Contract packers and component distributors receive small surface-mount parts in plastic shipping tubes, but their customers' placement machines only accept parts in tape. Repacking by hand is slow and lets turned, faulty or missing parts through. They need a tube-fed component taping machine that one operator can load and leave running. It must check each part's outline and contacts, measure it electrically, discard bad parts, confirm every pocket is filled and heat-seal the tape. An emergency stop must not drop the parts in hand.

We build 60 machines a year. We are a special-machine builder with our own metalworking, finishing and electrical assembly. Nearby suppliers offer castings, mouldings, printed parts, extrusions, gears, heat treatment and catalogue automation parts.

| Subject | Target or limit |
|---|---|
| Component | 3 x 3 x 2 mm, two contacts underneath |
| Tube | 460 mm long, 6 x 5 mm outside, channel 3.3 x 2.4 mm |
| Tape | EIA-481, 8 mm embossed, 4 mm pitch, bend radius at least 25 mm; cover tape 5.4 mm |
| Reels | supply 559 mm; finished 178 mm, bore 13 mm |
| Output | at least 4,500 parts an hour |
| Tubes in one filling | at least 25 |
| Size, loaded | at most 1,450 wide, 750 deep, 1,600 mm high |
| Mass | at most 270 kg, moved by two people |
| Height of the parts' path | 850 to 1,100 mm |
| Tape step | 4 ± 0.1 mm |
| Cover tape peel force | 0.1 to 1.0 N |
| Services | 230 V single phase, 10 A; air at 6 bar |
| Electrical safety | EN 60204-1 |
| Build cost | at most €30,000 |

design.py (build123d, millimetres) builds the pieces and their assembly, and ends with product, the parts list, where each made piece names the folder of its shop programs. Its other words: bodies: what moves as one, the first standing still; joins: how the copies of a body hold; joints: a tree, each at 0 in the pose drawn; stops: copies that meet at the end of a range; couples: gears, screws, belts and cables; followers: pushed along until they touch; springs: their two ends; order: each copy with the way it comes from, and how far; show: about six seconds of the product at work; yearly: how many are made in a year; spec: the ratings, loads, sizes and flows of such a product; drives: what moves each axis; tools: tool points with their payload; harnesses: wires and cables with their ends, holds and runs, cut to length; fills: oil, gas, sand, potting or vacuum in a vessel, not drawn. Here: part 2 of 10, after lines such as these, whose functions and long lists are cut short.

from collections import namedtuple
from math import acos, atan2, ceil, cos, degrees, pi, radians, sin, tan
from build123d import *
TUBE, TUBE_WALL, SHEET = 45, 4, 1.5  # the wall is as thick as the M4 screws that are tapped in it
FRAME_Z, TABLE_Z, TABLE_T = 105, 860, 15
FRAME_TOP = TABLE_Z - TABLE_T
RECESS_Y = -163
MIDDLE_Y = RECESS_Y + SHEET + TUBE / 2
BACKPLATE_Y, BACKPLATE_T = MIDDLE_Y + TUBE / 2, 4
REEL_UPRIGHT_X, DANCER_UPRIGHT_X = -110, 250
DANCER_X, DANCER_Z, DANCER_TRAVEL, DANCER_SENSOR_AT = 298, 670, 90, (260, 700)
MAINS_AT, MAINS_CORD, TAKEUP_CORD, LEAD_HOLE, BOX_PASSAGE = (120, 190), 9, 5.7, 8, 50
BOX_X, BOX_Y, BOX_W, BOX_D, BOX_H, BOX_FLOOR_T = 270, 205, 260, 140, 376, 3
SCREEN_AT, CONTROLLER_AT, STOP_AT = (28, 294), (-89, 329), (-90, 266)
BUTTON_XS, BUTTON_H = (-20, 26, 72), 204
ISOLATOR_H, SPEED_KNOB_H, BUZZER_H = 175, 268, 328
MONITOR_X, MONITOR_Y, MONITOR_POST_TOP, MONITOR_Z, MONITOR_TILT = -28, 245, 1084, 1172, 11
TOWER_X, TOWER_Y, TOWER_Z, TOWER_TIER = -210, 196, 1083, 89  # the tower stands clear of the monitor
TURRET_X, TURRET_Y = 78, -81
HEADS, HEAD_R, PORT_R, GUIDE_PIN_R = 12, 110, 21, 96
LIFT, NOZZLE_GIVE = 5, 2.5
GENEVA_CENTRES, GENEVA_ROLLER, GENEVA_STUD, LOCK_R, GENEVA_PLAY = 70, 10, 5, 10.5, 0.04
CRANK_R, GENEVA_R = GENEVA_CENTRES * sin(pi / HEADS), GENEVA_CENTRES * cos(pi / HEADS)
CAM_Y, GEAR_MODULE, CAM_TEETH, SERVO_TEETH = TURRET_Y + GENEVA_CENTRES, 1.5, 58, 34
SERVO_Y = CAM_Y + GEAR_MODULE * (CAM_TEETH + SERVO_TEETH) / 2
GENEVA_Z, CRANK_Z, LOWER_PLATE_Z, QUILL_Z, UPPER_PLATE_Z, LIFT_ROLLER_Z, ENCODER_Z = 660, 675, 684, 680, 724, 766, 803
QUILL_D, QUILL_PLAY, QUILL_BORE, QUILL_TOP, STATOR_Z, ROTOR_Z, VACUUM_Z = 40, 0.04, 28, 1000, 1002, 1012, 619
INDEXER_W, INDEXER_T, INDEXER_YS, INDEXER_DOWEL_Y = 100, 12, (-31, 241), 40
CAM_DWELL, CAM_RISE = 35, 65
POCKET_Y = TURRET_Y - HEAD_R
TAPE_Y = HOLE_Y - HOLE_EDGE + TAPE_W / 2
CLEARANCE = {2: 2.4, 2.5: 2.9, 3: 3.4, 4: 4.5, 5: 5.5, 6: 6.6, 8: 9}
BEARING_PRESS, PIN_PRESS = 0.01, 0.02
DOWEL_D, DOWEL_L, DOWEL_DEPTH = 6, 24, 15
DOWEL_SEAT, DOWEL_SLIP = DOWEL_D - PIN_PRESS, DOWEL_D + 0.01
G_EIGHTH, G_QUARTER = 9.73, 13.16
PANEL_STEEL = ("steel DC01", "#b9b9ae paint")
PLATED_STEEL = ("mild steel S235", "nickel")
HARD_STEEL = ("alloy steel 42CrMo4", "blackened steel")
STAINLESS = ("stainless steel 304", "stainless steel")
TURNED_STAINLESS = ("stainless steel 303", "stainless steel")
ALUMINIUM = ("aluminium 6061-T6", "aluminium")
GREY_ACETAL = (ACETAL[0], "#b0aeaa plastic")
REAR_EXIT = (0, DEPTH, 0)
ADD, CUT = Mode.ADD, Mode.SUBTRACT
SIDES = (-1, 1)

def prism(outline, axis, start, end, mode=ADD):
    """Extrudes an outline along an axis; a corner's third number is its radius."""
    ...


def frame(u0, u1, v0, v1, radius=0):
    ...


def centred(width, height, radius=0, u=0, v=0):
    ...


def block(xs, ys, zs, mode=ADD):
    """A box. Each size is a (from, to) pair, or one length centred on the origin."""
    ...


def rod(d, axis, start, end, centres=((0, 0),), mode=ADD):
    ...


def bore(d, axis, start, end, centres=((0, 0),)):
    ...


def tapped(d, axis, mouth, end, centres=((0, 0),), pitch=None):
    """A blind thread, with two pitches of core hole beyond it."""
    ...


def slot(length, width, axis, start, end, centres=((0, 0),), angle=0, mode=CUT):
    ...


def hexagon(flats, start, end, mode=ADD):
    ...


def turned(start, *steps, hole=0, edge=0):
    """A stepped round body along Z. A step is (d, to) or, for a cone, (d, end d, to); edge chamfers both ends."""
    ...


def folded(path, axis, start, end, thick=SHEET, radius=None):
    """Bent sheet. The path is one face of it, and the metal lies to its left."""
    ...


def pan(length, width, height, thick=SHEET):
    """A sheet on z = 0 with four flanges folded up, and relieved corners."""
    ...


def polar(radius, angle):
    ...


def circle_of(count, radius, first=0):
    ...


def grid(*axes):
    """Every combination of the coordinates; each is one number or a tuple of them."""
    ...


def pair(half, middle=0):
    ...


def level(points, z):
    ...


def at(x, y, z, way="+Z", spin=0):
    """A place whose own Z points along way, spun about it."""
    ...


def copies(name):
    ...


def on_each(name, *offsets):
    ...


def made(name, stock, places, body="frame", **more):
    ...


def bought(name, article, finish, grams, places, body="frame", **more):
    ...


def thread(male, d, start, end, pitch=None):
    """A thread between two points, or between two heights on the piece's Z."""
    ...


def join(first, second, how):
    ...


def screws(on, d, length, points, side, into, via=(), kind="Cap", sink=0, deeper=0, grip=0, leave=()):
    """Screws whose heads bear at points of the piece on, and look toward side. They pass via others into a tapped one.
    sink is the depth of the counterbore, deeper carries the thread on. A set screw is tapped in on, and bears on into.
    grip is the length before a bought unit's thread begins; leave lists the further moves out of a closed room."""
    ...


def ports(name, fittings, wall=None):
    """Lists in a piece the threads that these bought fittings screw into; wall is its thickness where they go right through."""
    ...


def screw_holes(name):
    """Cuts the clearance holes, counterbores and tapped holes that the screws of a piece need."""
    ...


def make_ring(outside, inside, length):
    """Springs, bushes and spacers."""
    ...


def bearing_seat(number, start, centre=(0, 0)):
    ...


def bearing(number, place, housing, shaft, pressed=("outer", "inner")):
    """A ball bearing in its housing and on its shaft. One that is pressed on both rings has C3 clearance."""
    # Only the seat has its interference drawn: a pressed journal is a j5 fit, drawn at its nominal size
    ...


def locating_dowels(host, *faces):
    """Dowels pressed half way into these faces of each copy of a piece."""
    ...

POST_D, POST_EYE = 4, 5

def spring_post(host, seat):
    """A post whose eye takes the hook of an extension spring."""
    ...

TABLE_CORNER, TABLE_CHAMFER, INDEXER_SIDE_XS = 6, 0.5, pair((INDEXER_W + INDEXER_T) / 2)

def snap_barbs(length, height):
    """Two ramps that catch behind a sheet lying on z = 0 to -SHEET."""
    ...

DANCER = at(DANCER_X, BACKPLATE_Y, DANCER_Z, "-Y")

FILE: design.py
DANCER_ROLLER_AT, DANCER_ROLLER_L, DANCER_ROLLER_D, DANCER_SEAT = 54, 88, 50, 18.95
DANCER_END_D, DANCER_END_T = 45, 8
DANCER_POSTS, FLAG_AT, FLAG_T = ((22, -47), (22, 12)), 47.5, 5.5
DANCER_SPRING_L = DANCER_POSTS[1][1] - DANCER_POSTS[0][1] - POST_D
GUIDE_9 = "miniature linear guide size 9"


def make_dancer_plate():
    with BuildPart() as p:
        prism(frame(-66, 45, -52, 128, 3), "Z", -6, 0)
        bore(3, "Z", -6, 0, DANCER_POSTS[:1])
        bore(LEAD_HOLE, "Z", -6, 0, [(DANCER_SENSOR_AT[0] - DANCER_X, DANCER_SENSOR_AT[1] - DANCER_Z)])
        screw_holes("Dancer plate")
    return p.part


def make_dancer_carriage():
    with BuildPart() as p:
        prism([(-14, -14), (14, -14), (27, 6), (27, 17), (-14, 17)], "Z", 0, 12)
        bore(8, "Z", 0, 12)
        tapped(3, "Z", 0, 6, DANCER_POSTS[1:])
        screw_holes("Dancer carriage")
    return p.part


def make_dancer_pin():
    with BuildPart() as p:
        turned(12, (8, 20), (6.2, 22), (12, DANCER_ROLLER_AT - 1), (10.5, DANCER_ROLLER_AT), (8, DANCER_ROLLER_AT + DANCER_ROLLER_L), edge=0.4)
        for side in SIDES:
            block((side * 5, side * 7), 12, (26, 36), CUT)
        screw_holes("Dancer pin")
    return p.part


def make_dancer_roller():
    """It is bored out from the front, so that a full reel's weak pull still lifts it."""
    with BuildPart() as p:
        turned(0, (DANCER_ROLLER_D + 4, 3), (DANCER_ROLLER_D, DANCER_ROLLER_L - 3), (DANCER_ROLLER_D + 4, DANCER_ROLLER_L), hole=16, edge=0.5)
        bore(DANCER_SEAT, "Z", 0, 6)
        bore(DANCER_END_D - 0.05, "Z", DANCER_END_T, DANCER_ROLLER_L)
    return p.part


def make_dancer_roller_end():
    with BuildPart() as p:
        turned(0, (DANCER_END_D, DANCER_END_T), hole=16, edge=0.3)
        bore(DANCER_SEAT, "Z", DANCER_END_T - 6, DANCER_END_T)
    return p.part


def make_dancer_spring():
    return make_ring(8, 6.8, DANCER_SPRING_L)


def make_dancer_flag():
    tip, beam = DANCER_SENSOR_AT[0] - DANCER_X + 2, DANCER_SENSOR_AT[1] - DANCER_Z
    with BuildPart() as p:
        prism([(11, -10, 5), (11, 8, 5), (tip + 9, beam + 3, 3), (tip, beam + 3, 1), (tip, beam - 3, 1), (-8, -10, 5)], "Z", 0, FLAG_T)
        block((tip, -12), 3 * beam, (0, FLAG_T - 1.5), CUT)
        bore(12.1, "Z", 0, FLAG_T)
        screw_holes("Dancer flag")
    return p.part


TURNING_D, TURNING_FLANGE, TURNING_BORE, TURNING_L = 50, 54, 8, RECESS_Y - TAPE_Y + 7  # R25 is the least bend of EIA-481 8 mm tape
TURNING_XS, TURNING_ROLLERS = (-44, DANCER_X + (DANCER_ROLLER_D - TURNING_D) / 2), ["left turning roller", "right turning roller"]


def make_turning_roller():
    """The tape runs over the right one, and under the left one up through the table's slot, with its pockets in the groove."""
    tape, pocket = RECESS_Y - TAPE_Y, RECESS_Y - POCKET_Y
    with BuildPart() as p:
        turned(0.2, (16, tape - 7), (TURNING_FLANGE, tape - 4.5), (TURNING_D, pocket - 2.2), (TURNING_D - 6, pocket + 2.2), (TURNING_D, tape + 4.5), (TURNING_FLANGE, TURNING_L), hole=TURNING_BORE, edge=0.3)
    return p.part


def make_turning_sleeve():
    with BuildPart() as p:
        turned(0, (TURNING_BORE - 0.1, TURNING_L + 0.25), (12, TURNING_L + 2.25), hole=CLEARANCE[4], edge=0.3)
    return p.part


def make_tape_end_sensor():
    """Its slot opens toward the dancer."""
    with BuildPart() as p:
        block(20, 30, (0, 4))
        block(20, 13, (4, 12))
        block((0, 10), 13, (4, 7.5), CUT)
        screw_holes("Tape end sensor")
    return p.part


made("Dancer plate", ALUMINIUM, DANCER)
join(bought("Lead grommet", "push-in cable bush 8 mm with a 45 mm sleeve", "#a9a99f plastic", 1.6, at(DANCER_SENSOR_AT[0], BACKPLATE_Y + 6, DANCER_SENSOR_AT[1], "+Y"), material="PA6"), "Dancer plate", "press")
bought("Dancer rail", f"{GUIDE_9}, 140 long", "steel", 53, DANCER * Pos(0, DANCER_TRAVEL / 2, 0))
bought("Dancer block", f"{GUIDE_9}, 140 long", "steel", 16, DANCER, "dancer")
made("Dancer carriage", ALUMINIUM, DANCER * Pos(0, 0, 10), "dancer", threads=[thread(False, 8, 0, 12)])
made("Dancer pin", (HARD_STEEL[0], "nickel"), DANCER, "dancer", threads=[thread(True, 8, 12, 20)])
made("Dancer roller", GREY_ACETAL, DANCER * Pos(0, 0, DANCER_ROLLER_AT), "dancer roller")
made("Dancer roller end", GREY_ACETAL, DANCER * Pos(0, 0, DANCER_ROLLER_AT + DANCER_ROLLER_L - DANCER_END_T), "dancer roller")
join("Dancer roller end", "Dancer roller", "press")
made("Dancer flag", ALUMINIUM, DANCER * Pos(0, 0, FLAG_AT), "dancer")
made("Dancer spring", STAINLESS, DANCER * at(*DANCER_POSTS[0], POST_EYE, "+Y") * Pos(0, 0, POST_D / 2))
spring_post("Dancer plate", Pos(*DANCER_POSTS[0], 0))
spring_post("Dancer carriage", at(*DANCER_POSTS[1], 0, "-Z"))
bought("Tape end sensor", "slot photosensor 24 V, side entry", "#5a3a14 plastic", 12, at(DANCER_SENSOR_AT[0], RECESS_Y, DANCER_SENSOR_AT[1], "-Y"))
for z, housing in ((0, "Dancer roller-1"), (DANCER_ROLLER_L - 6, "Dancer roller end-1")):
    bearing("698", DANCER * Pos(0, 0, DANCER_ROLLER_AT + z), housing, "Dancer pin-1")
made("Turning sleeve", TURNED_STAINLESS, [at(x, RECESS_Y, FRAME_TOP - TURNING_FLANGE / 2 - 2, "-Y") for x in TURNING_XS])
made("Turning roller", GREY_ACETAL, on_each("Turning sleeve"), TURNING_ROLLERS)
screws("Turning sleeve", 4, 45, [(0, 0, TURNING_L + 2.25)], "+Z", "Middle rail-2", ["Recess wall"])
screws("Dancer plate", 4, 12, grid(DANCER_UPRIGHT_X - DANCER_X, (-10, 100), -6), "-Z", "Frame upright-2")
screws("Dancer rail", 3, 8, grid(0, (-20, 20, 60), 3), "+Z", "Dancer plate", sink=3.5)
screws("Dancer carriage", 3, 10, grid(pair(7.5), pair(5), 7), "+Z", "Dancer block", sink=5, grip=7)
screws("Dancer pin", 5, 8, [(0, 0, DANCER_ROLLER_AT + DANCER_ROLLER_L)], "+Z", "Dancer pin", ["Bearing 698 inner-2"], "Button")
screws("Dancer flag", 3, 5, [(11, 0, FLAG_T / 2)], "+X", "Dancer pin", kind="Set")
screws("Tape end sensor", 3, 10, grid(-4, pair(10.5), 4), "+Z", "Frame upright-2", ["Recess wall"])


# ---------------------------------------------------------------- Switchgear, drives and valves

DIN_X, DIN_L, DIN_ZS, TERMINAL_RAIL = -58, 380, (520, 360, 665), (-178, 140)
DUCT_W, DUCT_H, DUCT_WALL, DUCT_MOUTH, DUCT_PITCH, DUCT_SLOT = 30, 50, 1.5, 25, 20, 12
DUCT_XS, DUCT_ZS = pair((DIN_L + DUCT_W) / 2 + 1, DIN_X), (600, 440, 280)
TOP_DUCT_L, UPRIGHT_DUCT_L = 280, DUCT_ZS[0] - DUCT_ZS[2] + DUCT_W
PLATE_FACE = BACKPLATE_Y + BACKPLATE_T
BOARD_X, BOARD_SIZE, BOARD_T, BOARD_HOLES, BOARD_STANDOFF = 42, (160, 90), 1.6, grid((-74, 0, 74), pair(22)), 20
BOARD_SOCKETS = {  # along the board, and its edge: 1 is the upper
    "J1": (-50, 1), "J2": (-30, 1), "J3": (-10, 1), "J4": (50, -1), "J5": (10, -1), "J6": (-70, 1), "J7": (10, 1),
    "J8": (30, 1), "J9": (50, 1), "J10": (-30, -1), "J11": (70, 1), "J12": (-50, -1), "J13": (-70, -1),
}


def on_backplate(x, z):
    return at(x, PLATE_FACE, z, "+Y")


def make_backplate():
    with BuildPart() as p:
        prism([(-280, 170, 5), (340, 170, 5), (340, 616, 5), (-100, 616, 5), (-100, 695, 5), (-280, 695, 5)], "Y", 0, BACKPLATE_T)
        bore(3, "Y", 0, BACKPLATE_T, [(BOARD_X + x, DIN_ZS[1] + y) for x, y in BOARD_HOLES])
        screw_holes("Backplate")
    return p.part


def make_din_rail(name, length):
    """EN 60715 top hat, 35 x 7.5."""
    with BuildPart() as p:
        folded([(-17.5, 6.5), (-13.5, 6.5), (-13.5, 0), (13.5, 0), (13.5, 6.5), (17.5, 6.5)], "X", -length / 2, length / 2, 1, 0.5)
        screw_holes(name)
    return p.part


def make_rail_unit(width, height, depth, toggle=False):
    """A housing with terminal shoulders, and the hooks that snap behind a top hat rail."""
    with BuildPart() as p:
        block(width, height, (4, 0.7 * depth))
        block(width, 0.55 * height, (4, depth))
        block(width, 35.1, (6.45, 7.5), CUT)
        block(width, 34, (4, 7.5), CUT)
        if toggle:
            prism([(-12, depth), (0, depth), (-10, depth + 7), (-14, depth + 5)], "X", *pair(width / 2 - 3))
        poles = max(int(width // 9), 1)
        bore(4, "Z", 0.7 * depth - 4, 0.7 * depth, grid(tuple(9 * (k - (poles - 1) / 2) for k in range(poles)), pair(0.39 * height)))
    return p.part


def make_wire_duct(name, length, junctions=()):
    """Fingers are broken out where another duct joins."""
    with BuildPart() as p:
        block(length, DUCT_W, (0, DUCT_H))
        block(length, DUCT_W - 2 * DUCT_WALL, (DUCT_WALL, DUCT_H - DUCT_WALL), CUT)
        block(length, DUCT_MOUTH, (DUCT_WALL, DUCT_H), CUT)
        with Locations((0, 0, 8 + DUCT_H / 2)):
            with GridLocations(DUCT_PITCH, 0, length // DUCT_PITCH - 1, 1):
                Box(DUCT_SLOT, DUCT_W, DUCT_H, mode=CUT)
        for x in junctions:
            block(pair(DUCT_W / 2, x), (0, DUCT_W), (8, DUCT_H), CUT)
        screw_holes(name)
    return p.part


def make_duct_cover(length):
    """Its legs snap under the lips of the duct's fingers."""
    with BuildPart() as p:
        block(length, DUCT_W, (0, DUCT_WALL))
        for side in SIDES:
            prism([(side * (DUCT_MOUTH / 2 + y), z) for y, z in ((-1.1, 0), (-0.1, 0), (-0.1, -DUCT_WALL), (0.5, -DUCT_WALL), (-0.3, -4), (-1.1, -4))], "X", *pair(length / 2))
    return p.part


def make_earth_stud():
    with BuildPart() as p:
        turned(0, (8, 1), (4, 13))
    return p.part


def make_earth_nut():
    with BuildPart() as p:
        turned(0, (10, 1))
        hexagon(7, 1, 4.5)
        bore(4, "Z", 0, 4.5)
    return p.part


def make_board_standoff():
    with BuildPart() as p:
        hexagon(5.5, 0, BOARD_STANDOFF)
        rod(3, "Z", -6, 0)
        screw_holes("Board standoff")
    return p.part


def make_finned_unit(name, width, height, depth):
    """A drive or computer with a heat sink on one side and two mounting tabs."""
    with BuildPart() as p:
        block(width, height + 24, (0, 3))
        block(width, height, (0, depth))
        for z in range(12, depth - 8, 12):
            block((width / 2 - 8, width / 2), height, (z, z + 7), CUT)
        for y in (-0.3 * height, 0, 0.3 * height):
            block((-12, 0), pair(0.11 * height, y), (depth, depth + 8))
        screw_holes(name)
    return p.part


VALVES, VALVE_PITCH, VALVE_H, VALVE_OUTLETS = 12, 12, 48, (1, 15)
CHANNELS = [*(f"VALVE{k + 1}" for k in range(VALVES)), "RED", "AMBER", "BUZZER", "LIGHTS"]
VALVE_XS = tuple(VALVE_PITCH * (k - (VALVES - 1) / 2) for k in range(VALVES))
MANIFOLD_END, MANIFOLD_H, MANIFOLD_TAP = VALVES * VALVE_PITCH / 2 + 18, 22, (82, -15)
MANIFOLD_EXHAUST, PUMP_PORTS, PUMP_H = (12, MANIFOLD_H / 2), grid(38, pair(16)), 110
TWO_OUTLETS, MANIFOLD_INLET, DUMP_L = (1, 2, 3, 6, 12), (-12, MANIFOLD_H / 2), 40


def make_valve_manifold():
    """It has push-in ports, and galleries for oiled air, oil-free air and vacuum; only the oiled air goes to the silencer.
    Valves 1, 2, 3 and 12 are 5/2, and 12 has a regulator under it that sets the sealing force. The others are 3/2, and 6 has a twin outlet.
    Valves 9 and 10 rest on vacuum, and change over to blow air."""
    with BuildPart() as p:
        block(2 * MANIFOLD_END, 50, (0, MANIFOLD_H))
        for x in VALVE_XS:
            block(pair(5, x), (-30, 25), (MANIFOLD_H, VALVE_H))
        rod(9, "Y", 25, 39, [(VALVE_XS[-1], MANIFOLD_H + 6)])
        bore(4, "Z", VALVE_H - 8, VALVE_H, grid(VALVE_XS, VALVE_OUTLETS[0]) + [(VALVE_XS[n - 1], VALVE_OUTLETS[1]) for n in TWO_OUTLETS])
        bore(4, "Z", MANIFOLD_H - 8, MANIFOLD_H, grid(pair(MANIFOLD_TAP[0]), MANIFOLD_TAP[1]))
        for d, y in ((8, -12), (6, 12)):
            bore(d, "X", -MANIFOLD_END, 5 - MANIFOLD_END, [(y, MANIFOLD_H / 2)])
        bore(8, "X", MANIFOLD_END - 5, MANIFOLD_END, [MANIFOLD_EXHAUST])
        screw_holes("Valve manifold")
    return p.part


def make_dump_valve():
    """Without current it shuts off the oiled air and vents the manifold through its own silencer; it fills it again slowly."""
    y, _ = MANIFOLD_INLET
    with BuildPart() as p:
        block((-DUMP_L, 0), pair(12, y), (0, MANIFOLD_H))
        block((-34, -12), pair(8, y), (MANIFOLD_H, VALVE_H))
        rod(8, "X", 0, 5, [MANIFOLD_INLET])
        bore(5.5, "X", -5, 5, [MANIFOLD_INLET])
        bore(8, "X", -DUMP_L, 10 - DUMP_L, [MANIFOLD_INLET])
        screw_holes("Dump valve")
    return p.part


def make_silencer():
    with BuildPart() as p:
        turned(-5, (8, 0), (13, 22), (13, 11, 23))
        bore(5, "Z", -5, 20)
    return p.part


def make_interface_board():
    with BuildPart() as p:
        prism(centred(*BOARD_SIZE, 2), "Z", 0, BOARD_T)
        bore(3.2, "Z", 0, BOARD_T, BOARD_HOLES)
    return p.part


def make_vacuum_pump():
    with BuildPart() as p:
        block(150, 70, (0, 4))
        rod(60, "X", -62, 15, [(0, 33)])
        prism(frame(-31, 31, 3, 96, 6), "X", 15, 62)
        rod(14, "Z", 96, PUMP_H, PUMP_PORTS)
        bore(8, "Z", 96, PUMP_H, PUMP_PORTS)
        screw_holes("Vacuum pump")
    return p.part


made("Backplate", ("mild steel S235", "zinc steel"), Pos(0, BACKPLATE_Y, 0))
for x, upright in zip((REEL_UPRIGHT_X, DANCER_UPRIGHT_X), copies("Frame upright")):
    screws("Backplate", 4, 8, grid(x, BACKPLATE_T, (180, 574)), "+Y", upright, kind="Button")
bought("DIN rail", "top hat rail 35 x 7.5", "zinc steel", 125, [on_backplate(DIN_X, z) for z in DIN_ZS[:2]])
bought("Terminal rail", "top hat rail 35 x 7.5, 140 long", "zinc steel", 46, on_backplate(TERMINAL_RAIL[0], DIN_ZS[2]))
bought("Wire duct", "slotted wiring duct 30 x 50", "grey plastic", 75, [on_backplate(DIN_X, z) for z in DUCT_ZS[1:]])
bought("Top duct", "slotted wiring duct 30 x 50, 280 long", "grey plastic", 60, on_backplate(DIN_X - (DIN_L - TOP_DUCT_L) / 2, DUCT_ZS[0]))
bought("Upright duct", "slotted wiring duct 30 x 50, 350 long", "grey plastic", 65, [on_backplate(x, DUCT_ZS[1]) * Rot(0, 0, 90 * side) for x, side in zip(DUCT_XS, SIDES)])
screws("DIN rail", 4, 6, grid((-180, 0, 180), 0, 1), "+Z", "Backplate", kind="Button")
screws("Terminal rail", 4, 6, grid(pair(38), 0, 1), "+Z", "Backplate", kind="Button")
DUCTS = {"Wire duct": DIN_L, "Top duct": TOP_DUCT_L, "Upright duct": UPRIGHT_DUCT_L}
for duct, length in DUCTS.items():
    screws(duct, 4, 6, grid(pair(130), 0, DUCT_WALL), "+Z", "Backplate", kind="Button")
    join(bought(f"{duct} cover", f"snap-on duct cover 30, {length} long", "grey plastic", round(0.07 * length), on_each(duct, Pos(0, 0, DUCT_H)), material="PVC"), duct, "snap")
# Every mains terminal is finger-safe (IP20)
RAIL_UNITS = {  # article, grams, (width, height, depth), rail, places along it
    "Main breaker": ("circuit breaker with residual current trip, 2-pole 230 V 10 A 30 mA", 220, (36, 82, 76), 0, (-228,)),
    "Branch breaker": ("circuit breaker 1-pole 230 V 6 A", 110, (18, 82, 76), 0, (-188, -168, -148)),
    "Contactor": ("contactor 3-pole 12 A with NC mirror contact, coil 24 V", 360, (45, 78, 92), 0, (-108,)),
    "Safety relay": ("emergency stop relay 24 V, two dual-channel inputs, monitored reset, two contacts and two semiconductor outputs", 190, (22.5, 90, 114), 0, (-68,)),
    "Power supply": ("power supply 230 V to 24 V 6.5 A 150 W", 500, (55, 90, 117), 0, (-28,)),
    "Solid state relay": ("solid state relay 230 V 10 A, input 24 V", 150, (22.5, 90, 100), 0, (12, 35)),
    "Logic controller": ("logic controller 24 V 8 W, 24 inputs, 24 outputs, two analogue inputs, two pulse axes, three serial ports", 650, (150, 90, 86), 1, (-158,)),
    "Measuring module": ("resistance and forward voltage module with current source, on the logic controller's side bus", 70, (14, 90, 86), 1, (-240,)),
    "Terminal strip": ("terminal blocks 2.5 mm2, 20 ways, with bridges and earth blocks", 220, (124, 50, 46), 2, TERMINAL_RAIL[:1]),
    "Fibre amplifier": ("fibre optic sensor amplifier 24 V", 22, (10, 66, 42), 0, (72, 92, 112)),
    "Pressure switch": ("pressure switch 24 V, -0.1 to 1 MPa", 30, (14, 60, 42), 1, (-68, -48)),
}
for unit, (article, grams, _, rail, xs) in RAIL_UNITS.items():
    join(bought(unit, article, "light grey plastic", grams, [on_backplate(x, DIN_ZS[rail]) for x in xs], material="PC"), [*copies("DIN rail"), "Terminal rail-1"][rail], "snap")
FINNED_UNITS = {  # article, grams, (width, height, depth), x, z
    "Servo drive": ("servo drive 230 V 750 W with two-channel safe torque off", 1500, (55, 160, 160), 305, 490),
    "Stepper drive": ("stepper drive 24 V 4.2 A", 280, (34, 100, 76), 208, 520),
    "Vision computer": ("fanless vision computer 24 V 30 W, two camera ports", 1700, (55, 170, 130), 305, 280),
}
for unit, (article, grams, size, x, z) in FINNED_UNITS.items():
    bought(unit, article, "dark grey paint", grams, on_backplate(x, z))
    screws(unit, 4, 8, grid(0, pair(size[1] / 2 + 6), 3), "+Z", "Backplate", kind="Button")
bought("Valve manifold", "manifold with four 5/2 and eight 3/2 solenoid valves 24 V 0.6 W, and one sandwich regulator", "aluminium", 950, on_backplate(30, 215))
bought("Dump valve", "3/2 soft-start and exhaust valve 24 V 1 W, normally closed, 8 mm", "aluminium", 90, on_each("Valve manifold", Pos(-MANIFOLD_END, 0, 0)))
bought("Vacuum pump", "diaphragm vacuum pump 230 V 60 W, 30 l/min, -80 kPa, with inlet filter", "dark grey paint", 2100, on_backplate(206, 310) * Rot(0, 0, -90))
bought("Silencer", "porous push-in silencer 8 mm", "white plastic", 2, on_each("Valve manifold", at(MANIFOLD_END, *MANIFOLD_EXHAUST, "+X")) + on_each("Vacuum pump", Pos(*PUMP_PORTS[1], PUMP_H)))
join("Silencer", ["Valve manifold-1", "Vacuum pump-1"], "press")  # the collet of a push-in port grips its stem
made("Interface board", ("FR4", "green plastic"), on_backplate(BOARD_X, DIN_ZS[1]) * at(0, 0, BOARD_STANDOFF, spin=180))
ports("Backplate", bought("Board standoff", "hexagon standoff M3 x 20, male and female", "brass", 4, on_each("Interface board", *[Pos(x, y, -BOARD_STANDOFF) for x, y in BOARD_HOLES]),
                          threads=[thread(True, 3, 0, -6)]), BACKPLATE_T)
EARTHED = {"Backplate-1": on_backplate(DUCT_XS[0], 660), "Frame upright-1": at(REEL_UPRIGHT_X - TUBE / 2, MIDDLE_Y, 720, "-X"), "Control box floor-1": Pos(BOX_X - 75, BOX_Y, TABLE_Z + BOX_FLOOR_T)}
join(bought("Earth stud", "flanged weld stud M4 x 12", "copper", 1.6, list(EARTHED.values()), material="mild steel S235", threads=[thread(True, 4, 1, 13)]), list(EARTHED), "weld")
bought("Earth nut", "serrated flange nut M4", "zinc steel", 1.3, on_each("Earth stud", Pos(0, 0, 1.8)), threads=[thread(False, 4, 0, 4.5)])
for (x, y), standoff in zip(BOARD_HOLES, copies("Board standoff")):
    screws("Interface board", 3, 6, [(x, y, BOARD_T)], "+Z", standoff, kind="Button", grip=BOARD_T)
screws("Valve manifold", 4, 30, grid(pair(MANIFOLD_TAP[0]), 0, MANIFOLD_H), "+Z", "Backplate")
screws("Dump valve", 4, 30, grid(-6, pair(7.5, MANIFOLD_INLET[0]), MANIFOLD_H), "+Z", "Backplate")
screws("Vacuum pump", 4, 8, grid(pair(69), pair(14), 4), "+Z", "Backplate", kind="Button")


# ---------------------------------------------------------------- Control box, monitor and signal tower

BOX = Pos(BOX_X, BOX_Y, TABLE_Z)
BOX_RETURN, EARTH_TERMINAL_H = 12, 9.5
BOX_DOOR_W, BOX_DOOR_H = BOX_W - 2 * BOX_RETURN - 4, BOX_H - 9
LOCK_X, LOCK_H, LOCK_L = 98, 268, 11.5
SCREEN_CUTOUT, CONTROLLER_CUTOUT = (160, 116), 45


def on_box_front(x, z):
    return BOX * at(x, -BOX_D / 2, z, "-Y")


def on_box_side(z):
    return BOX * at(BOX_W / 2, 0, z, "+X")


def make_control_box():
    x, y = BOX_W / 2, BOX_D / 2
    with BuildPart() as p:
        folded([(BOX_RETURN - x, y), (-x, y), (-x, -y), (x, -y), (x, y), (x - BOX_RETURN, y)], "Z", 0, BOX_H - SHEET)
        prism(centred(*SCREEN_CUTOUT, 1, *SCREEN_AT), "Y", -y, SHEET - y, CUT)
        prism(centred(CONTROLLER_CUTOUT, CONTROLLER_CUTOUT, 0.5, *CONTROLLER_AT), "Y", -y, SHEET - y, CUT)  # 1/16 DIN
        bore(22.3, "Y", -y, SHEET - y, [STOP_AT])
        bore(16.2, "Y", -y, SHEET - y, grid(BUTTON_XS, BUTTON_H))
        bore(22.3, "X", x - SHEET, x, grid(0, (SPEED_KNOB_H, BUZZER_H)))
        bore(46, "X", x - SHEET, x, [(0, ISOLATOR_H)])
        screw_holes("Control box")
    return p.part


def make_control_box_lid():
    with BuildPart() as p:
        prism(centred(BOX_W, BOX_D, 2 * SHEET), "Z", 0, SHEET)
    return p.part


def make_control_box_floor():
    with BuildPart() as p:
        prism(centred(BOX_W - 2 * SHEET, BOX_D - 2 * SHEET, 3), "Z", 0, BOX_FLOOR_T)
        bore(BOX_PASSAGE + 1, "Z", 0, BOX_FLOOR_T)
        screw_holes("Control box floor")
    return p.part


def make_control_box_door():
    with BuildPart() as p:
        pan(BOX_DOOR_W, BOX_DOOR_H, 10)
        bore(16.2, "Z", 0, SHEET, [(LOCK_X, LOCK_H - BOX_H / 2)])
        screw_holes("Control box door")
    return p.part


def make_hinge_pin_half():
    with BuildPart() as p:
        turned(-20, (8, 0), (4.9, 14))
        block((-9, -1.5), (-4, -1), (-20, 0))
    return p.part


def make_hinge_socket_half():
    with BuildPart() as p:
        rod(8, "Z", 0, 20)
        block((1.5, 12), (-4, -1), (0, 20))
        bore(5, "Z", 0, 15)
    return p.part


def make_lock_body():
    with BuildPart() as p:
        with BuildSketch():
            Ellipse(12, 36)
        extrude(amount=7)
        rod(16, "Z", -LOCK_L, 0)
        bore(10, "Z", -LOCK_L, 7)
        screw_holes("Lock body")
    return p.part


def make_lock_core():
    """It takes an 8 mm triangular cabinet key."""
    with BuildPart() as p:
        turned(-LOCK_L, (9.9, 7), (14, 9))
        prism([(*corner, 1) for corner in circle_of(3, 6)], "Z", 9, 14)
        turned(9, (14, 14), hole=12.5)
        screw_holes("Lock core")
    return p.part


def make_lock_cam():
    with BuildPart() as p:
        prism(frame(-7, 26, -6, 6, 4), "Z", -LOCK_L - 2, -LOCK_L)
        screw_holes("Lock cam")
    return p.part


def make_lock_keeper():
    with BuildPart() as p:
        prism(frame(-LOCK_L, -SHEET, -15, 15), "X", 1, 1 + BOX_FLOOR_T)
    return p.part


def make_earth_terminal():
    with BuildPart() as p:
        block(12, 44, (0, EARTH_TERMINAL_H))
        bore(3, "Z", 3, EARTH_TERMINAL_H, grid(0, pair(7)))
        screw_holes("Earth terminal")
    return p.part


BOX_HINGE = BOX * Pos(-BOX_DOOR_W / 2 - 1, BOX_D / 2 + 4, 0)
LOCK = BOX * at(LOCK_X, BOX_D / 2, LOCK_H, "+Y")
made("Control box", PANEL_STEEL, BOX)
made("Control box lid", PANEL_STEEL, BOX * Pos(0, 0, BOX_H - SHEET))
made("Control box floor", PANEL_STEEL, BOX)
made("Lock keeper", PANEL_STEEL, BOX * Pos(BOX_W / 2 - BOX_RETURN, BOX_D / 2, LOCK_H))
made("Control box door", PANEL_STEEL, BOX * at(0, BOX_D / 2, BOX_H / 2, "-Y"), "box door")
bought("Hinge pin half", "weld-on hinge 8 x 40", PANEL_STEEL[1], 12, [BOX_HINGE * Pos(0, 0, z) for z in pair(120, BOX_H / 2)], material="mild steel S235")
bought("Hinge socket half", "weld-on hinge 8 x 40", PANEL_STEEL[1], 9, on_each("Hinge pin half"), "box door", material="mild steel S235")
bought("Lock body", "quarter-turn cam lock with detent", "black plastic", 40, LOCK, "box door")
bought("Lock core", "quarter-turn cam lock with detent", "blackened steel", 14, LOCK, "door lock")
bought("Lock cam", "offset cam for a quarter-turn lock", "zinc steel", 6, LOCK, "door lock")
# TIG welds, ground flush
join(["Control box lid-1", "Control box floor-1", "Lock keeper-1", *copies("Hinge pin half")], "Control box", "weld")
join("Hinge socket half", "Control box door", "weld")
join(bought("Box grommet", "push-in cable bush 50 mm", "#a9a99f plastic", 7, BOX * Pos(0, 0, BOX_FLOOR_T), material="PA6"), "Table", "press")
bought("Earth terminal", "brass earth terminal bar, two ways 4 mm2", "brass", 35, BOX * Pos(55, 0, BOX_FLOOR_T), material="brass C360")
screws("Earth terminal", 3, 12, grid(0, pair(17), EARTH_TERMINAL_H), "+Z", "Control box floor")
screws("Control box floor", 5, 12, grid((-100, 80), pair(45), BOX_FLOOR_T), "+Z", "Table", deeper=5)
screws("Control box door", 3, 6, grid(LOCK_X, pair(30, LOCK_H - BOX_H / 2), SHEET), "+Z", "Lock body", kind="Button", grip=SHEET)
screws("Lock cam", 4, 8, [(0, 0, -LOCK_L - 2)], "-Z", "Lock core", kind="Button", grip=2)

TOUCH_GLASS = (116, 106)


def make_touch_panel():
    with BuildPart() as p:
        prism(centred(180, 130, 5), "Z", 0, 7)
        prism(centred(SCREEN_CUTOUT[0] - 1, SCREEN_CUTOUT[1] - 1, 2), "Z", -34, 0)
        block(*TOUCH_GLASS, (4, 7), CUT)
        screw_holes("Touch panel")
    return p.part


def make_pane(width, height):
    with BuildPart() as p:
        block(width, height, (0, 1))
    return p.part


def make_heat_controller():
    with BuildPart() as p:
        prism(centred(48, 48, 1.5), "Z", 0, 4)
        prism(centred(CONTROLLER_CUTOUT - 0.2, CONTROLLER_CUTOUT - 0.2, 1), "Z", -62, 0)
        block(44, (-7, 22), (3, 4), CUT)
        rod(6, "Z", 4, 5, grid((-16.5, -5.5, 5.5, 16.5), -16))
        snap_barbs(16, CONTROLLER_CUTOUT)
    return p.part


def make_stop_switch():
    with BuildPart() as p:
        turned(-42, (21, -14), (22, 2), (28, 14))
        bore(12, "Z", 2, 14)
    return p.part


def make_stop_button():
    with BuildPart() as p:
        turned(6, (11.9, 18), (24, 32, 24), (32, 31), (32, 22, 35))
    return p.part


def make_stop_guard():
    with BuildPart() as p:
        turned(0, (50, 54, 26), hole=22.3)
        bore(46, "Z", 2, 26)
        block(60, 22, (12, 26), CUT)
    return p.part


def make_panel_device(thread_d, head_d, head_h, grip=0):
    """A button, selector, knob or buzzer with a threaded neck; grip is the height of a selector's bar."""
    with BuildPart() as p:
        turned(-34, (thread_d - 1, -12), (thread_d, 0), (head_d, head_h - 2), (head_d - 3, head_d - 5, head_h))
        if grip:
            block(5, head_d - 6, (head_h, head_h + grip))
    return p.part


def make_panel_nut(d):
    with BuildPart() as p:
        hexagon(d + 5, -SHEET - 4, -SHEET)
        bore(d, "Z", -SHEET - 4, -SHEET)
    return p.part


def make_isolator():
    with BuildPart() as p:
        prism(centred(64, 64, 3), "Z", 0, 7)
        turned(-52, (45, 0), (58, 26))
        bore(8, "Z", 8, 26)
        screw_holes("Isolator")
    return p.part


def make_isolator_handle():
    with BuildPart() as p:
        turned(8, (7.9, 26), (62, 36))
        bore(54, "Z", 29, 36)
        slot(56, 13, "Z", 29, 42, mode=ADD)
    return p.part


TOUCH_PANEL, CONTROLLER = "touch panel 24 V 7 W", "temperature controller 48 x 48, 230 V, type K input"
STOP, ISOLATOR = "emergency stop switch 22 mm, latching, 2 NC", "rotary isolator switch 2-pole 230 V 25 A with detent"
bought("Touch panel", TOUCH_PANEL, "#5c5c5e plastic", 560, on_box_front(*SCREEN_AT))
bought("Touch glass", TOUCH_PANEL, "#c0c0b6 plastic", 40, on_each("Touch panel", Pos(0, 0, 4)))
bought("Heat controller", CONTROLLER, "#c8c8c8 plastic", 115, on_box_front(*CONTROLLER_AT), material="PC")
bought("Heat display", CONTROLLER, "#2c2c30 plastic", 5, on_each("Heat controller", Pos(0, 7.5, 3)))
bought("Stop guard", "emergency stop shroud 22 mm", "#d6d010 plastic", 18, on_box_front(*STOP_AT))
bought("Stop switch", STOP, "light grey plastic", 45, on_each("Stop guard"), threads=[thread(True, 22, 0, -14, 1)])
bought("Stop button", STOP, "#e02830 plastic", 12, on_each("Stop guard"), "stop button")
bought("Push button", "push button 16 mm, 24 V, 1 NO + 1 NC", "#1fa82a plastic", 14, [on_box_front(x, BUTTON_H) for x in BUTTON_XS[:2]], threads=[thread(True, 16, 0, -12, 1)])
bought("Reset switch", "spring-return selector switch 16 mm, 24 V, 1 NO", "#1fa82a plastic", 18, on_box_front(BUTTON_XS[2], BUTTON_H), threads=[thread(True, 16, 0, -12, 1)])
bought("Speed knob", "panel potentiometer 22 mm, 10k, with knob", "#8a8a8c plastic", 45, on_box_side(SPEED_KNOB_H), threads=[thread(True, 22, 0, -12, 1)])
bought("Buzzer", "panel buzzer 22 mm, 24 V 0.5 W", "#c4bc78 plastic", 25, on_box_side(BUZZER_H), threads=[thread(True, 22, 0, -12, 1)])
bought("Panel nut 16", "panel nut M16 x 1", "black plastic", 2, on_each("Push button") + on_each("Reset switch"), threads=[thread(False, 16, -SHEET, -SHEET - 4, 1)])
bought("Panel nut 22", "panel nut M22 x 1", "black plastic", 3, on_each("Stop switch") + on_each("Speed knob") + on_each("Buzzer"), threads=[thread(False, 22, -SHEET, -SHEET - 4, 1)])
bought("Isolator", ISOLATOR, "#e6e010 plastic", 150, on_box_side(ISOLATOR_H))
bought("Isolator handle", ISOLATOR, "#d80c0c plastic", 25, on_each("Isolator"), "isolator handle")
join("Touch glass", "Touch panel", "glue")
join("Heat controller", "Control box", "snap")
screws("Control box", 3, 6, grid(pair(85, SCREEN_AT[0]), SHEET - BOX_D / 2, pair(50, SCREEN_AT[1])), "+Y", "Touch panel", kind="Button", grip=SHEET)
screws("Control box", 3, 6, grid(BOX_W / 2 - SHEET, pair(24), pair(24, ISOLATOR_H)), "-X", "Isolator", kind="Button", grip=SHEET, leave=((-60, 0, 0), REAR_EXIT))

SADDLE_W, SADDLE_D, SADDLE_H = 90, 58, MONITOR_Z - MONITOR_POST_TOP
MONITOR_POST_D, MONITOR_PIVOT, MONITOR_GLASS, MONITOR_BACK = 25, (0, 2, 78), (289, 222), 14
MONITOR_SOCKET_H, MONITOR_SOCKETS = 45, {"C13": (-82, (24, 16), 17), "HDMI": (-56, (14, 5), 9)}

def make_monitor_foot():
    with BuildPart() as p:
        turned(0, (58, 8), (36, 50), hole=MONITOR_POST_D, edge=0.5)
        screw_holes("Monitor foot")
    return p.part


def make_monitor_post():
    with BuildPart() as p:
        turned(0, (MONITOR_POST_D - 0.05, MONITOR_POST_TOP - TABLE_Z), edge=1)
        block((12, 13), 25, (20, 44), CUT)
        screw_holes("Monitor post")
    return p.part


def make_monitor_plate():
    with BuildPart() as p:
        block(SADDLE_W, SADDLE_D, (0, 12))
        screw_holes("Monitor plate")
    return p.part


def make_monitor_saddle():
    half = SADDLE_W / 2 + 2
    with BuildPart() as p:
        folded([(half, 0), (half, SADDLE_H), (-half, SADDLE_H), (-half, 0)], "Y", -SADDLE_D / 2, SADDLE_D / 2, 2)
        screw_holes("Monitor saddle")
    return p.part


def make_monitor_stand():
    _, y, z = MONITOR_PIVOT
    with BuildPart() as p:
        turned(0, (176, 5), (176, 160, 9), (160, 70, 14))
        prism([(-4, 10), (26, 10), (22, 54, 6), (0, 54)], "X", -30, 30)
        prism([(0, 50), (18, 50), (y + 12, z + 10, 8), (y - 9, z + 10, 8), (y - 9, z - 10)], "X", -20, 20)
        rod(8, "X", -30, 30, [(y, z)])
        screw_holes("Monitor stand")
    return p.part


def make_monitor():
    """A 15 inch display about its tilt axis; the screen looks toward +Z."""
    width, height, middle, front, back = 312, 260, 59, 58, 38
    with BuildPart() as p:
        prism(centred(width, height, 3, 0, middle), "Z", back, front)
        for z, size in ((back, (256, 200)), (MONITOR_BACK, (196, 160))):
            with BuildSketch(Plane.XY.offset(z)):
                with Locations((0, middle)):
                    RectangleRounded(*size, 8)
        loft()
        for side in SIDES:
            prism([(-10, 16), (-10, -9, 8), (10, -9, 8), (10, 16)], "X", side * 20.1, side * 32)
        block(40.2, (-30, 16), (10, 22), CUT)
        for x, size, depth in MONITOR_SOCKETS.values():
            prism(centred(*size, 1.5, x, MONITOR_SOCKET_H), "Z", MONITOR_BACK, MONITOR_BACK + depth, CUT)
        inlet, _, depth = MONITOR_SOCKETS["C13"]
        for x, y in ((-7, -2), (0, 2), (7, -2)):  # the blades of an IEC 60320 C14 inlet
            prism(centred(2, 4, 0, inlet + x, MONITOR_SOCKET_H + y), "Z", MONITOR_BACK + 1, MONITOR_BACK + depth)
        bore(8.06, "X", -30.1, 30.1)
        prism(centred(*MONITOR_GLASS, 0, 0, middle + 6), "Z", front - 3, front, CUT)
        rod(5, "Z", front, front + 1, grid((-24, -12, 0, 12, 24), middle - height / 2 + 12))
        bore(2, "Z", front - 1, front, [(side * x, middle - height / 2 + 12) for side in SIDES for x in range(44, 132, 8)])
    return p.part


MONITOR = "15 inch monitor 230 V 20 W on a stand with a torque hinge"
MONITOR_HEAD = Pos(MONITOR_X, MONITOR_Y, MONITOR_Z) * Pos(*MONITOR_PIVOT) * Rot(90 - MONITOR_TILT, 0, 0)
made("Monitor foot", ALUMINIUM, Pos(MONITOR_X, MONITOR_Y, TABLE_Z))
made("Monitor post", TURNED_STAINLESS, on_each("Monitor foot"))
made("Monitor plate", ALUMINIUM, Pos(MONITOR_X, MONITOR_Y, MONITOR_POST_TOP))
made("Monitor saddle", STAINLESS, on_each("Monitor plate"))
bought("Monitor stand", MONITOR, "#6a6a6c plastic", 600, Pos(MONITOR_X, MONITOR_Y, MONITOR_Z))
bought("Monitor", MONITOR, "#e2e2e2 plastic", 1900, MONITOR_HEAD, "monitor")
bought("Monitor glass", MONITOR, "#a4b2ba plastic", 200, MONITOR_HEAD * Pos(0, 65, 55), "monitor")
screws("Monitor foot", 4, 16, level(circle_of(4, 23.5, 45), 8), "+Z", "Table")
screws("Monitor foot", 5, 6, grid(18, 0, (25, 39)), "+X", "Monitor post", kind="Set")
screws("Monitor plate", 8, 25, [(0, 0, 12)], "+Z", "Monitor post")
for side, way in zip(SIDES, ("-X", "+X")):
    screws("Monitor saddle", 4, 12, grid(side * (SADDLE_W / 2 + 2), pair(18), 6), way, "Monitor plate", kind="Button")
screws("Monitor saddle", 4, 8, grid(pair(28), pair(18), SADDLE_H - 2), "-Z", "Monitor stand", kind="Button", grip=2)


def make_tower_base():
    height = TOWER_Z - TABLE_Z
    with BuildPart() as p:
        turned(0, (54, 5), (28, 22, 16), (17, height), (44, 50, height + 4), (50, height + TOWER_TIER), hole=12)
        screw_holes("Tower base")
    return p.part


def make_tower_cap():
    with BuildPart() as p:
        turned(0, (50, 2), (50, 44, 5))
    return p.part


TOWER = "signal tower 50 mm, 24 V 4 W, two tiers, on a pole"
bought("Tower base", TOWER, "#a2a6a4 plastic", 300, Pos(TOWER_X, TOWER_Y, TABLE_Z))
bought("Amber tier", TOWER, "#e2e000 plastic", 60, Pos(TOWER_X, TOWER_Y, TOWER_Z + TOWER_TIER))
bought("Red tier", TOWER, "#c80c10 plastic", 60, Pos(TOWER_X, TOWER_Y, TOWER_Z + 2 * TOWER_TIER))
bought("Tower cap", TOWER, "#8a8a8a plastic", 10, Pos(TOWER_X, TOWER_Y, TOWER_Z + 3 * TOWER_TIER))
screws("Tower base", 4, 12, level(circle_of(3, 21, 90), 5), "+Z", "Table")


# ---------------------------------------------------------------- Indexer: one turn of the cam shaft lifts, steps and lowers the turret

GEAR_Z, CAM_Z, COLLAR_H, LIFT_ROLLER_D = LOWER_PLATE_Z + INDEXER_T + 2, UPPER_PLATE_Z + INDEXER_T, 17, 13
CAM_TRACK, LIFT_GUIDE_X, COLLAR_FACE, COLLAR_SLIT = (26, 36), -36, 33, 2
CAM_KEY_ZS = (GEAR_Z + 10, CAM_Z + 8)
CAM_SHAFT_D, CAM_HUB_L, CAM_KEYWAY, CAM_LOW = 15, 16, (5, 9.8), LIFT_ROLLER_Z - LIFT_ROLLER_D / 2 - CAM_Z
SPINDLE_D, SPINDLE_KEYWAY, SPINDLE_KEY_Z, SPINDLE_KEY_L, END_DISC, END_DISC_SEAT = 20, (6, 12.8), 12, 12, (30, 5.5), 4
CRANK_D, CLUTCH_SLEEVE, CLUTCH_SCREWS, GEAR_W = 46, 30, circle_of(4, 19.5, 45), 17
PAN_W, PAN_BACK, PAN_H, PAN_FLOOR, PAN_CORNER = 152, 97.5, 32, 5, 40
PAN_SCREWS, OIL_PLUGS = [*grid(pair(57), -57), *grid(pair(69), 80)], ((20, -22), (40, -10))  # the lower plug drains; oil is filled up to the upper one
GENEVA_HOLES = circle_of(4, 30)
SEGMENT_H, SERVO_PILOT, ENCODER_PILOT, LIFT_GUIDE_SEAT, BALL_BUSH_SEAT = 16, 60.05, 20, 7.97, 15 - BEARING_PRESS


def on_spindle(z):
    return Pos(TURRET_X, TURRET_Y, z)


def on_cam_shaft(z):
    return Pos(TURRET_X, CAM_Y, z)


def make_indexer_side():
    """Gears and lift cam are greased through its window; what drips stays on the lower plate."""
    top = FRAME_TOP - LOWER_PLATE_Z
    with BuildPart() as p:
        block(INDEXER_T, INDEXER_YS, (INDEXER_T, top))
        prism(frame(110, 215, 68, 132, 10), "X", -INDEXER_T / 2, INDEXER_T / 2, CUT)
        for start in (INDEXER_T, top - DOWEL_DEPTH):
            bore(DOWEL_SEAT, "Z", start, start + DOWEL_DEPTH, [(0, INDEXER_DOWEL_Y)])
        bore(DOWEL_SLIP, "X", -INDEXER_T / 2, INDEXER_T / 2, [(INDEXER_DOWEL_Y, UPPER_PLATE_Z - LOWER_PLATE_Z + INDEXER_T / 2)])
        screw_holes("Indexer side")
    return p.part


def indexer_plate(outline, seat):
    prism(outline, "Z", 0, INDEXER_T)
    bore(QUILL_D + 4, "Z", 0, INDEXER_T)
    bore(27, "Z", 0, INDEXER_T, [(0, GENEVA_CENTRES)])
    bearing_seat("6002", seat, (0, GENEVA_CENTRES))


def pan_outline(back):
    half = PAN_W / 2
    return [(-half, -half, PAN_CORNER), (half, -half, PAN_CORNER), (half, back, 8), (-half, back, 8)]


def make_oil_pan():
    """The Geneva runs in its oil."""
    with BuildPart() as p:
        prism(pan_outline(PAN_BACK), "Z", -PAN_H, 0)
        bore(2 * GENEVA_CENTRES, "Z", PAN_FLOOR - PAN_H, 0)
        bore(CRANK_D + 3, "Z", PAN_FLOOR - PAN_H, 0, [(0, GENEVA_CENTRES)])
        bore(G_EIGHTH, "X", -PAN_W / 2, 0, OIL_PLUGS)
        screw_holes("Oil pan")
    return p.part


def make_oil_plug():
    with BuildPart() as p:
        turned(-7, (G_EIGHTH, 0), (14, 3))
        hexagon(5, -2, 3, CUT)
    return p.part


def make_indexer_lower_plate():
    """The oil pan's lid. The seats of the quill's bush and the cam shaft's bearing, bored in one set-up, fix the Geneva's centres."""
    with BuildPart() as p:
        indexer_plate(pan_outline(INDEXER_YS[1]), 0)
        bore(DOWEL_SLIP, "Z", 0, INDEXER_T, grid(INDEXER_SIDE_XS, INDEXER_DOWEL_Y))
        bore(SERVO_PILOT, "Z", 0, 3.5, [(0, SERVO_Y - TURRET_Y)])
        bore(GEAR_MODULE * (SERVO_TEETH + 2) + 1, "Z", 0, INDEXER_T, [(0, SERVO_Y - TURRET_Y)])  # the servo comes out with its clutch and pinion on
        screw_holes("Indexer lower plate")
    return p.part


def make_indexer_upper_plate():
    with BuildPart() as p:
        indexer_plate(frame(*pair(INDEXER_W / 2), INDEXER_YS[0], 106), INDEXER_T - 9)
        for side in SIDES:
            bore(DOWEL_SEAT, "X", side * INDEXER_W / 2, side * (INDEXER_W / 2 - DOWEL_DEPTH), [(INDEXER_DOWEL_Y, INDEXER_T / 2)])
        bore(LIFT_GUIDE_SEAT, "Z", 0, INDEXER_T, [(LIFT_GUIDE_X, 0)])
        screw_holes("Indexer upper plate")
    return p.part


def make_cam_shaft():
    """Shaft, crank disc and the Geneva's locking segment in one. The segment's horns are eased to enter the wheel's arcs."""
    with BuildPart() as p:
        rod(2 * LOCK_R, "Z", -SEGMENT_H, 0)
        bore(2 * GENEVA_R + 2, "Z", -SEGMENT_H, 0, [(0, GENEVA_CENTRES)])
        for side in SIDES:
            prism([(side * LOCK_R, 0), (side * (LOCK_R + 1), 4), (side * (LOCK_R - 0.6), 4)], "Z", -SEGMENT_H, 0, CUT)
        turned(0, (CRANK_D, 7), (20, LOWER_PLATE_Z - CRANK_Z), (CAM_SHAFT_D, CAM_Z + CAM_HUB_L - CRANK_Z), (6, 105), edge=0.4)
        bore(GENEVA_STUD, "Z", 0, 7, [(0, CRANK_R)])
        slot(12, 5, "X", 4.5, 8, [(0, z - CRANK_Z) for z in CAM_KEY_ZS], 90)
    return p.part


def make_track_roller(d, width, stud_d, stud_l):
    with BuildPart() as p:
        turned(-stud_l, (stud_d, 0), (0.75 * d, 1), (d, 1 + width))
        hexagon(stud_d / 2, width - 1, 1 + width, CUT)
    return p.part


def cam_lift(angle):
    """Harmonic rise on both sides of the low dwell."""
    return LIFT / 2 * (1 - cos(pi * min(max(abs(angle) - CAM_DWELL, 0), CAM_RISE) / CAM_RISE))


def make_lift_cam():
    low, (inner, outer), step = CAM_LOW, CAM_TRACK, 5
    reach = CAM_DWELL + CAM_RISE - step
    with BuildPart() as p:
        turned(0, (20, 2), (2 * outer, low + LIFT), hole=CAM_SHAFT_D)
        bore(2 * inner, "Z", CAM_HUB_L, low + LIFT)
        for angle in range(-reach, reach + 1, step):
            with BuildSketch(Plane.XZ.rotated((0, 0, angle - 90))):
                with Locations((inner - 2, low + cam_lift(angle))):
                    Rectangle(outer - inner + 4, 2 * LIFT, align=Align.MIN)
        loft(mode=CUT)
        block((0, CAM_KEYWAY[1]), CAM_KEYWAY[0], (0, CAM_HUB_L), CUT)
        block((0, 12), CAM_KEYWAY[0], (0, 2), CUT)
        screw_holes("Lift cam")
    return p.part


def make_geneva_wheel():
    thick, root = 8, GENEVA_CENTRES - CRANK_R - GENEVA_ROLLER / 2 - 0.5
    with BuildPart() as p:
        turned(0, (2 * GENEVA_R, thick), (40, QUILL_Z - GENEVA_Z - 4), (23.5, QUILL_Z - GENEVA_Z), hole=SPINDLE_D)
        bore(END_DISC[0] + 1, "Z", 0, END_DISC_SEAT)
        bore(2 * LOCK_R + GENEVA_PLAY, "Z", 0, thick, circle_of(HEADS, GENEVA_CENTRES))
        with BuildSketch():
            with PolarLocations(root + 15, HEADS, 180 / HEADS):
                SlotOverall(30, GENEVA_ROLLER + GENEVA_PLAY)
        extrude(amount=thick, mode=CUT)
        bore(CLEARANCE[6], "Z", 0, thick, GENEVA_HOLES)
        block((0, SPINDLE_KEYWAY[1]), SPINDLE_KEYWAY[0], (0, QUILL_Z - GENEVA_Z), CUT)
    return p.part


def make_spindle_end_disc():
    """Its screw clamps wheel, inner rings and spacer against the spindle's shoulder; no ball carries that force."""
    d, thick = END_DISC
    with BuildPart() as p:
        turned(-thick, (d, 0), edge=0.5)
        screw_holes("Spindle end disc")
    return p.part


def make_overload_clutch():
    """Its sleeve is keyed to the servo's shaft and centres the pinion, which is screwed to its driven flange."""
    with BuildPart() as p:
        turned(0, (CLUTCH_SLEEVE - 0.04, GEAR_W), (48, GEAR_W + 12), (42, GEAR_W + 14), (48, GEAR_W + 22), hole=20)
        block((0, 12.8), 6, (0, GEAR_W + 22), CUT)
        screw_holes("Overload clutch")
    return p.part


def make_lift_collar():
    half = COLLAR_H / 2
    with BuildPart() as p:
        prism([(-12, -38), (12, -38), (12, -27, 4), (28, -16, 8), (28, 16, 8), (10, COLLAR_FACE), (-10, COLLAR_FACE), (-48, 10, 6), (-48, -10, 6), (-12, -28, 4)], "Z", -half, half)
        bore(QUILL_D - QUILL_PLAY, "Z", -half, half)
        bore(BALL_BUSH_SEAT, "Z", -half, half, [(LIFT_GUIDE_X, 0)])
        block(COLLAR_SLIT, (-38, 0), COLLAR_H, CUT)
        tapped(5, "Y", COLLAR_FACE, COLLAR_FACE - 9)
        bore(CLEARANCE[5], "X", 0, 12, [(-32, 0)])
        screw_holes("Lift collar")
    return p.part


def make_index_gear(name, teeth, hole, key, first_tooth):
    """Involute teeth of 20 degrees, each 0.08 thin for backlash. A keyed gear has a hub."""
    pitch_r, pressure = GEAR_MODULE * teeth / 2, radians(20)
    radii = pitch_r - 1.25 * GEAR_MODULE, pitch_r, pitch_r + GEAR_MODULE
    rolls = [acos(min(pitch_r * cos(pressure) / r, 1)) for r in radii]
    halves = [degrees((pi / 2 - 0.08 / GEAR_MODULE) / teeth + tan(pressure) - pressure - tan(roll) + roll) for roll in rolls]
    with BuildPart() as p:
        with BuildSketch(mode=Mode.PRIVATE) as tooth:
            with BuildLine():
                left, right = [ThreePointArc(*(polar(r, side * half) for r, half in zip(radii, halves)), mode=Mode.PRIVATE) for side in SIDES]
                add([left, right])
                Line(left @ 1, right @ 1)
                Polyline(left @ 0, (radii[0] - GEAR_MODULE, 0), right @ 0)
            make_face()
        with BuildSketch():
            Circle(radii[0] + 0.01)
            with PolarLocations(0, teeth, first_tooth):
                add(tooth.sketch)
            Circle(hole / 2, mode=CUT)
        extrude(amount=GEAR_W)
        if key:
            turned(GEAR_W, (34, 25), hole=hole)
            block((0, hole / 2 + key / 2 - 0.2), key, (0, 25), CUT)
        screw_holes(name)
    return p.part


def make_servo_case():
    with BuildPart() as p:
        turned(-78, (80, 0), (60, 3))
        prism(centred(80, 80, 8), "Z", -200, -78)
        turned(-236, (70, -200))
        block(26, (40, 56), (-196, -170))
        bore(20.1, "Z", -30, 3)
        screw_holes("Servo case")
    return p.part


def make_servo_shaft():
    with BuildPart() as p:
        turned(-30, (20, 40), edge=0.5)
        slot(22, 6, "X", 7, 12.5, [(0, 26)], 90, ADD)
    return p.part


def make_encoder_bridge():
    with BuildPart() as p:
        block(INDEXER_W, 44, (-8, 0))
        bore(ENCODER_PILOT, "Z", -8, 0)
        screw_holes("Encoder bridge")
    return p.part


def make_encoder():
    with BuildPart() as p:
        turned(-4, (19.96, 0), (38, 35))
        bore(6.1, "Z", -4, 12)
        screw_holes("Encoder")
    return p.part


SERVO, ENCODER = "servo motor 230 V 750 W with planetary gearbox 10:1", "absolute encoder 38 mm, 24 V, 10 bit"
made("Indexer side", PLATED_STEEL, [on_spindle(LOWER_PLATE_Z) * Pos(x, 0, 0) for x in INDEXER_SIDE_XS])
made("Indexer lower plate", PLATED_STEEL, on_spindle(LOWER_PLATE_Z))
made("Indexer upper plate", PLATED_STEEL, on_spindle(UPPER_PLATE_Z))
locating_dowels("Indexer upper plate", *[at(side * INDEXER_W / 2, INDEXER_DOWEL_Y, INDEXER_T / 2, way) for side, way in zip(SIDES, ("-X", "+X"))])
locating_dowels("Indexer side", at(0, INDEXER_DOWEL_Y, INDEXER_T, "-Z"), at(0, INDEXER_DOWEL_Y, FRAME_TOP - LOWER_PLATE_Z))
made("Oil pan", ALUMINIUM, on_spindle(LOWER_PLATE_Z))
ports("Oil pan", bought("Oil plug", "screw plug G1/8 with seal", "zinc steel", 6, on_each("Oil pan", *[at(-PAN_W / 2, y, z, "-X") for y, z in OIL_PLUGS]), threads=[thread(True, G_EIGHTH, 0, -7)]))
made("Cam shaft", HARD_STEEL, on_cam_shaft(CRANK_Z), "cam shaft", threads=[thread(False, GENEVA_STUD, (0, CRANK_R, 0), (0, CRANK_R, 7))])
made("Lift cam", HARD_STEEL, on_cam_shaft(CAM_Z), "cam shaft")
bought("Geneva roller", "stud track roller 10 mm, M5", "steel", 6, at(TURRET_X, CAM_Y + CRANK_R, CRANK_Z, "-Z"), "cam shaft", threads=[thread(True, GENEVA_STUD, 0, -7)])
bought("Cam key", "parallel key DIN 6885 A 5 x 5 x 12", "steel", 2, [on_cam_shaft(z) * Pos(7, 0, 0) for z in CAM_KEY_ZS], "cam shaft")
bought("Cam gear", "spur gear module 1.5, 58 teeth, hardened C45, keyed bore 15", "blackened steel", 810, on_cam_shaft(GEAR_Z), "cam shaft")
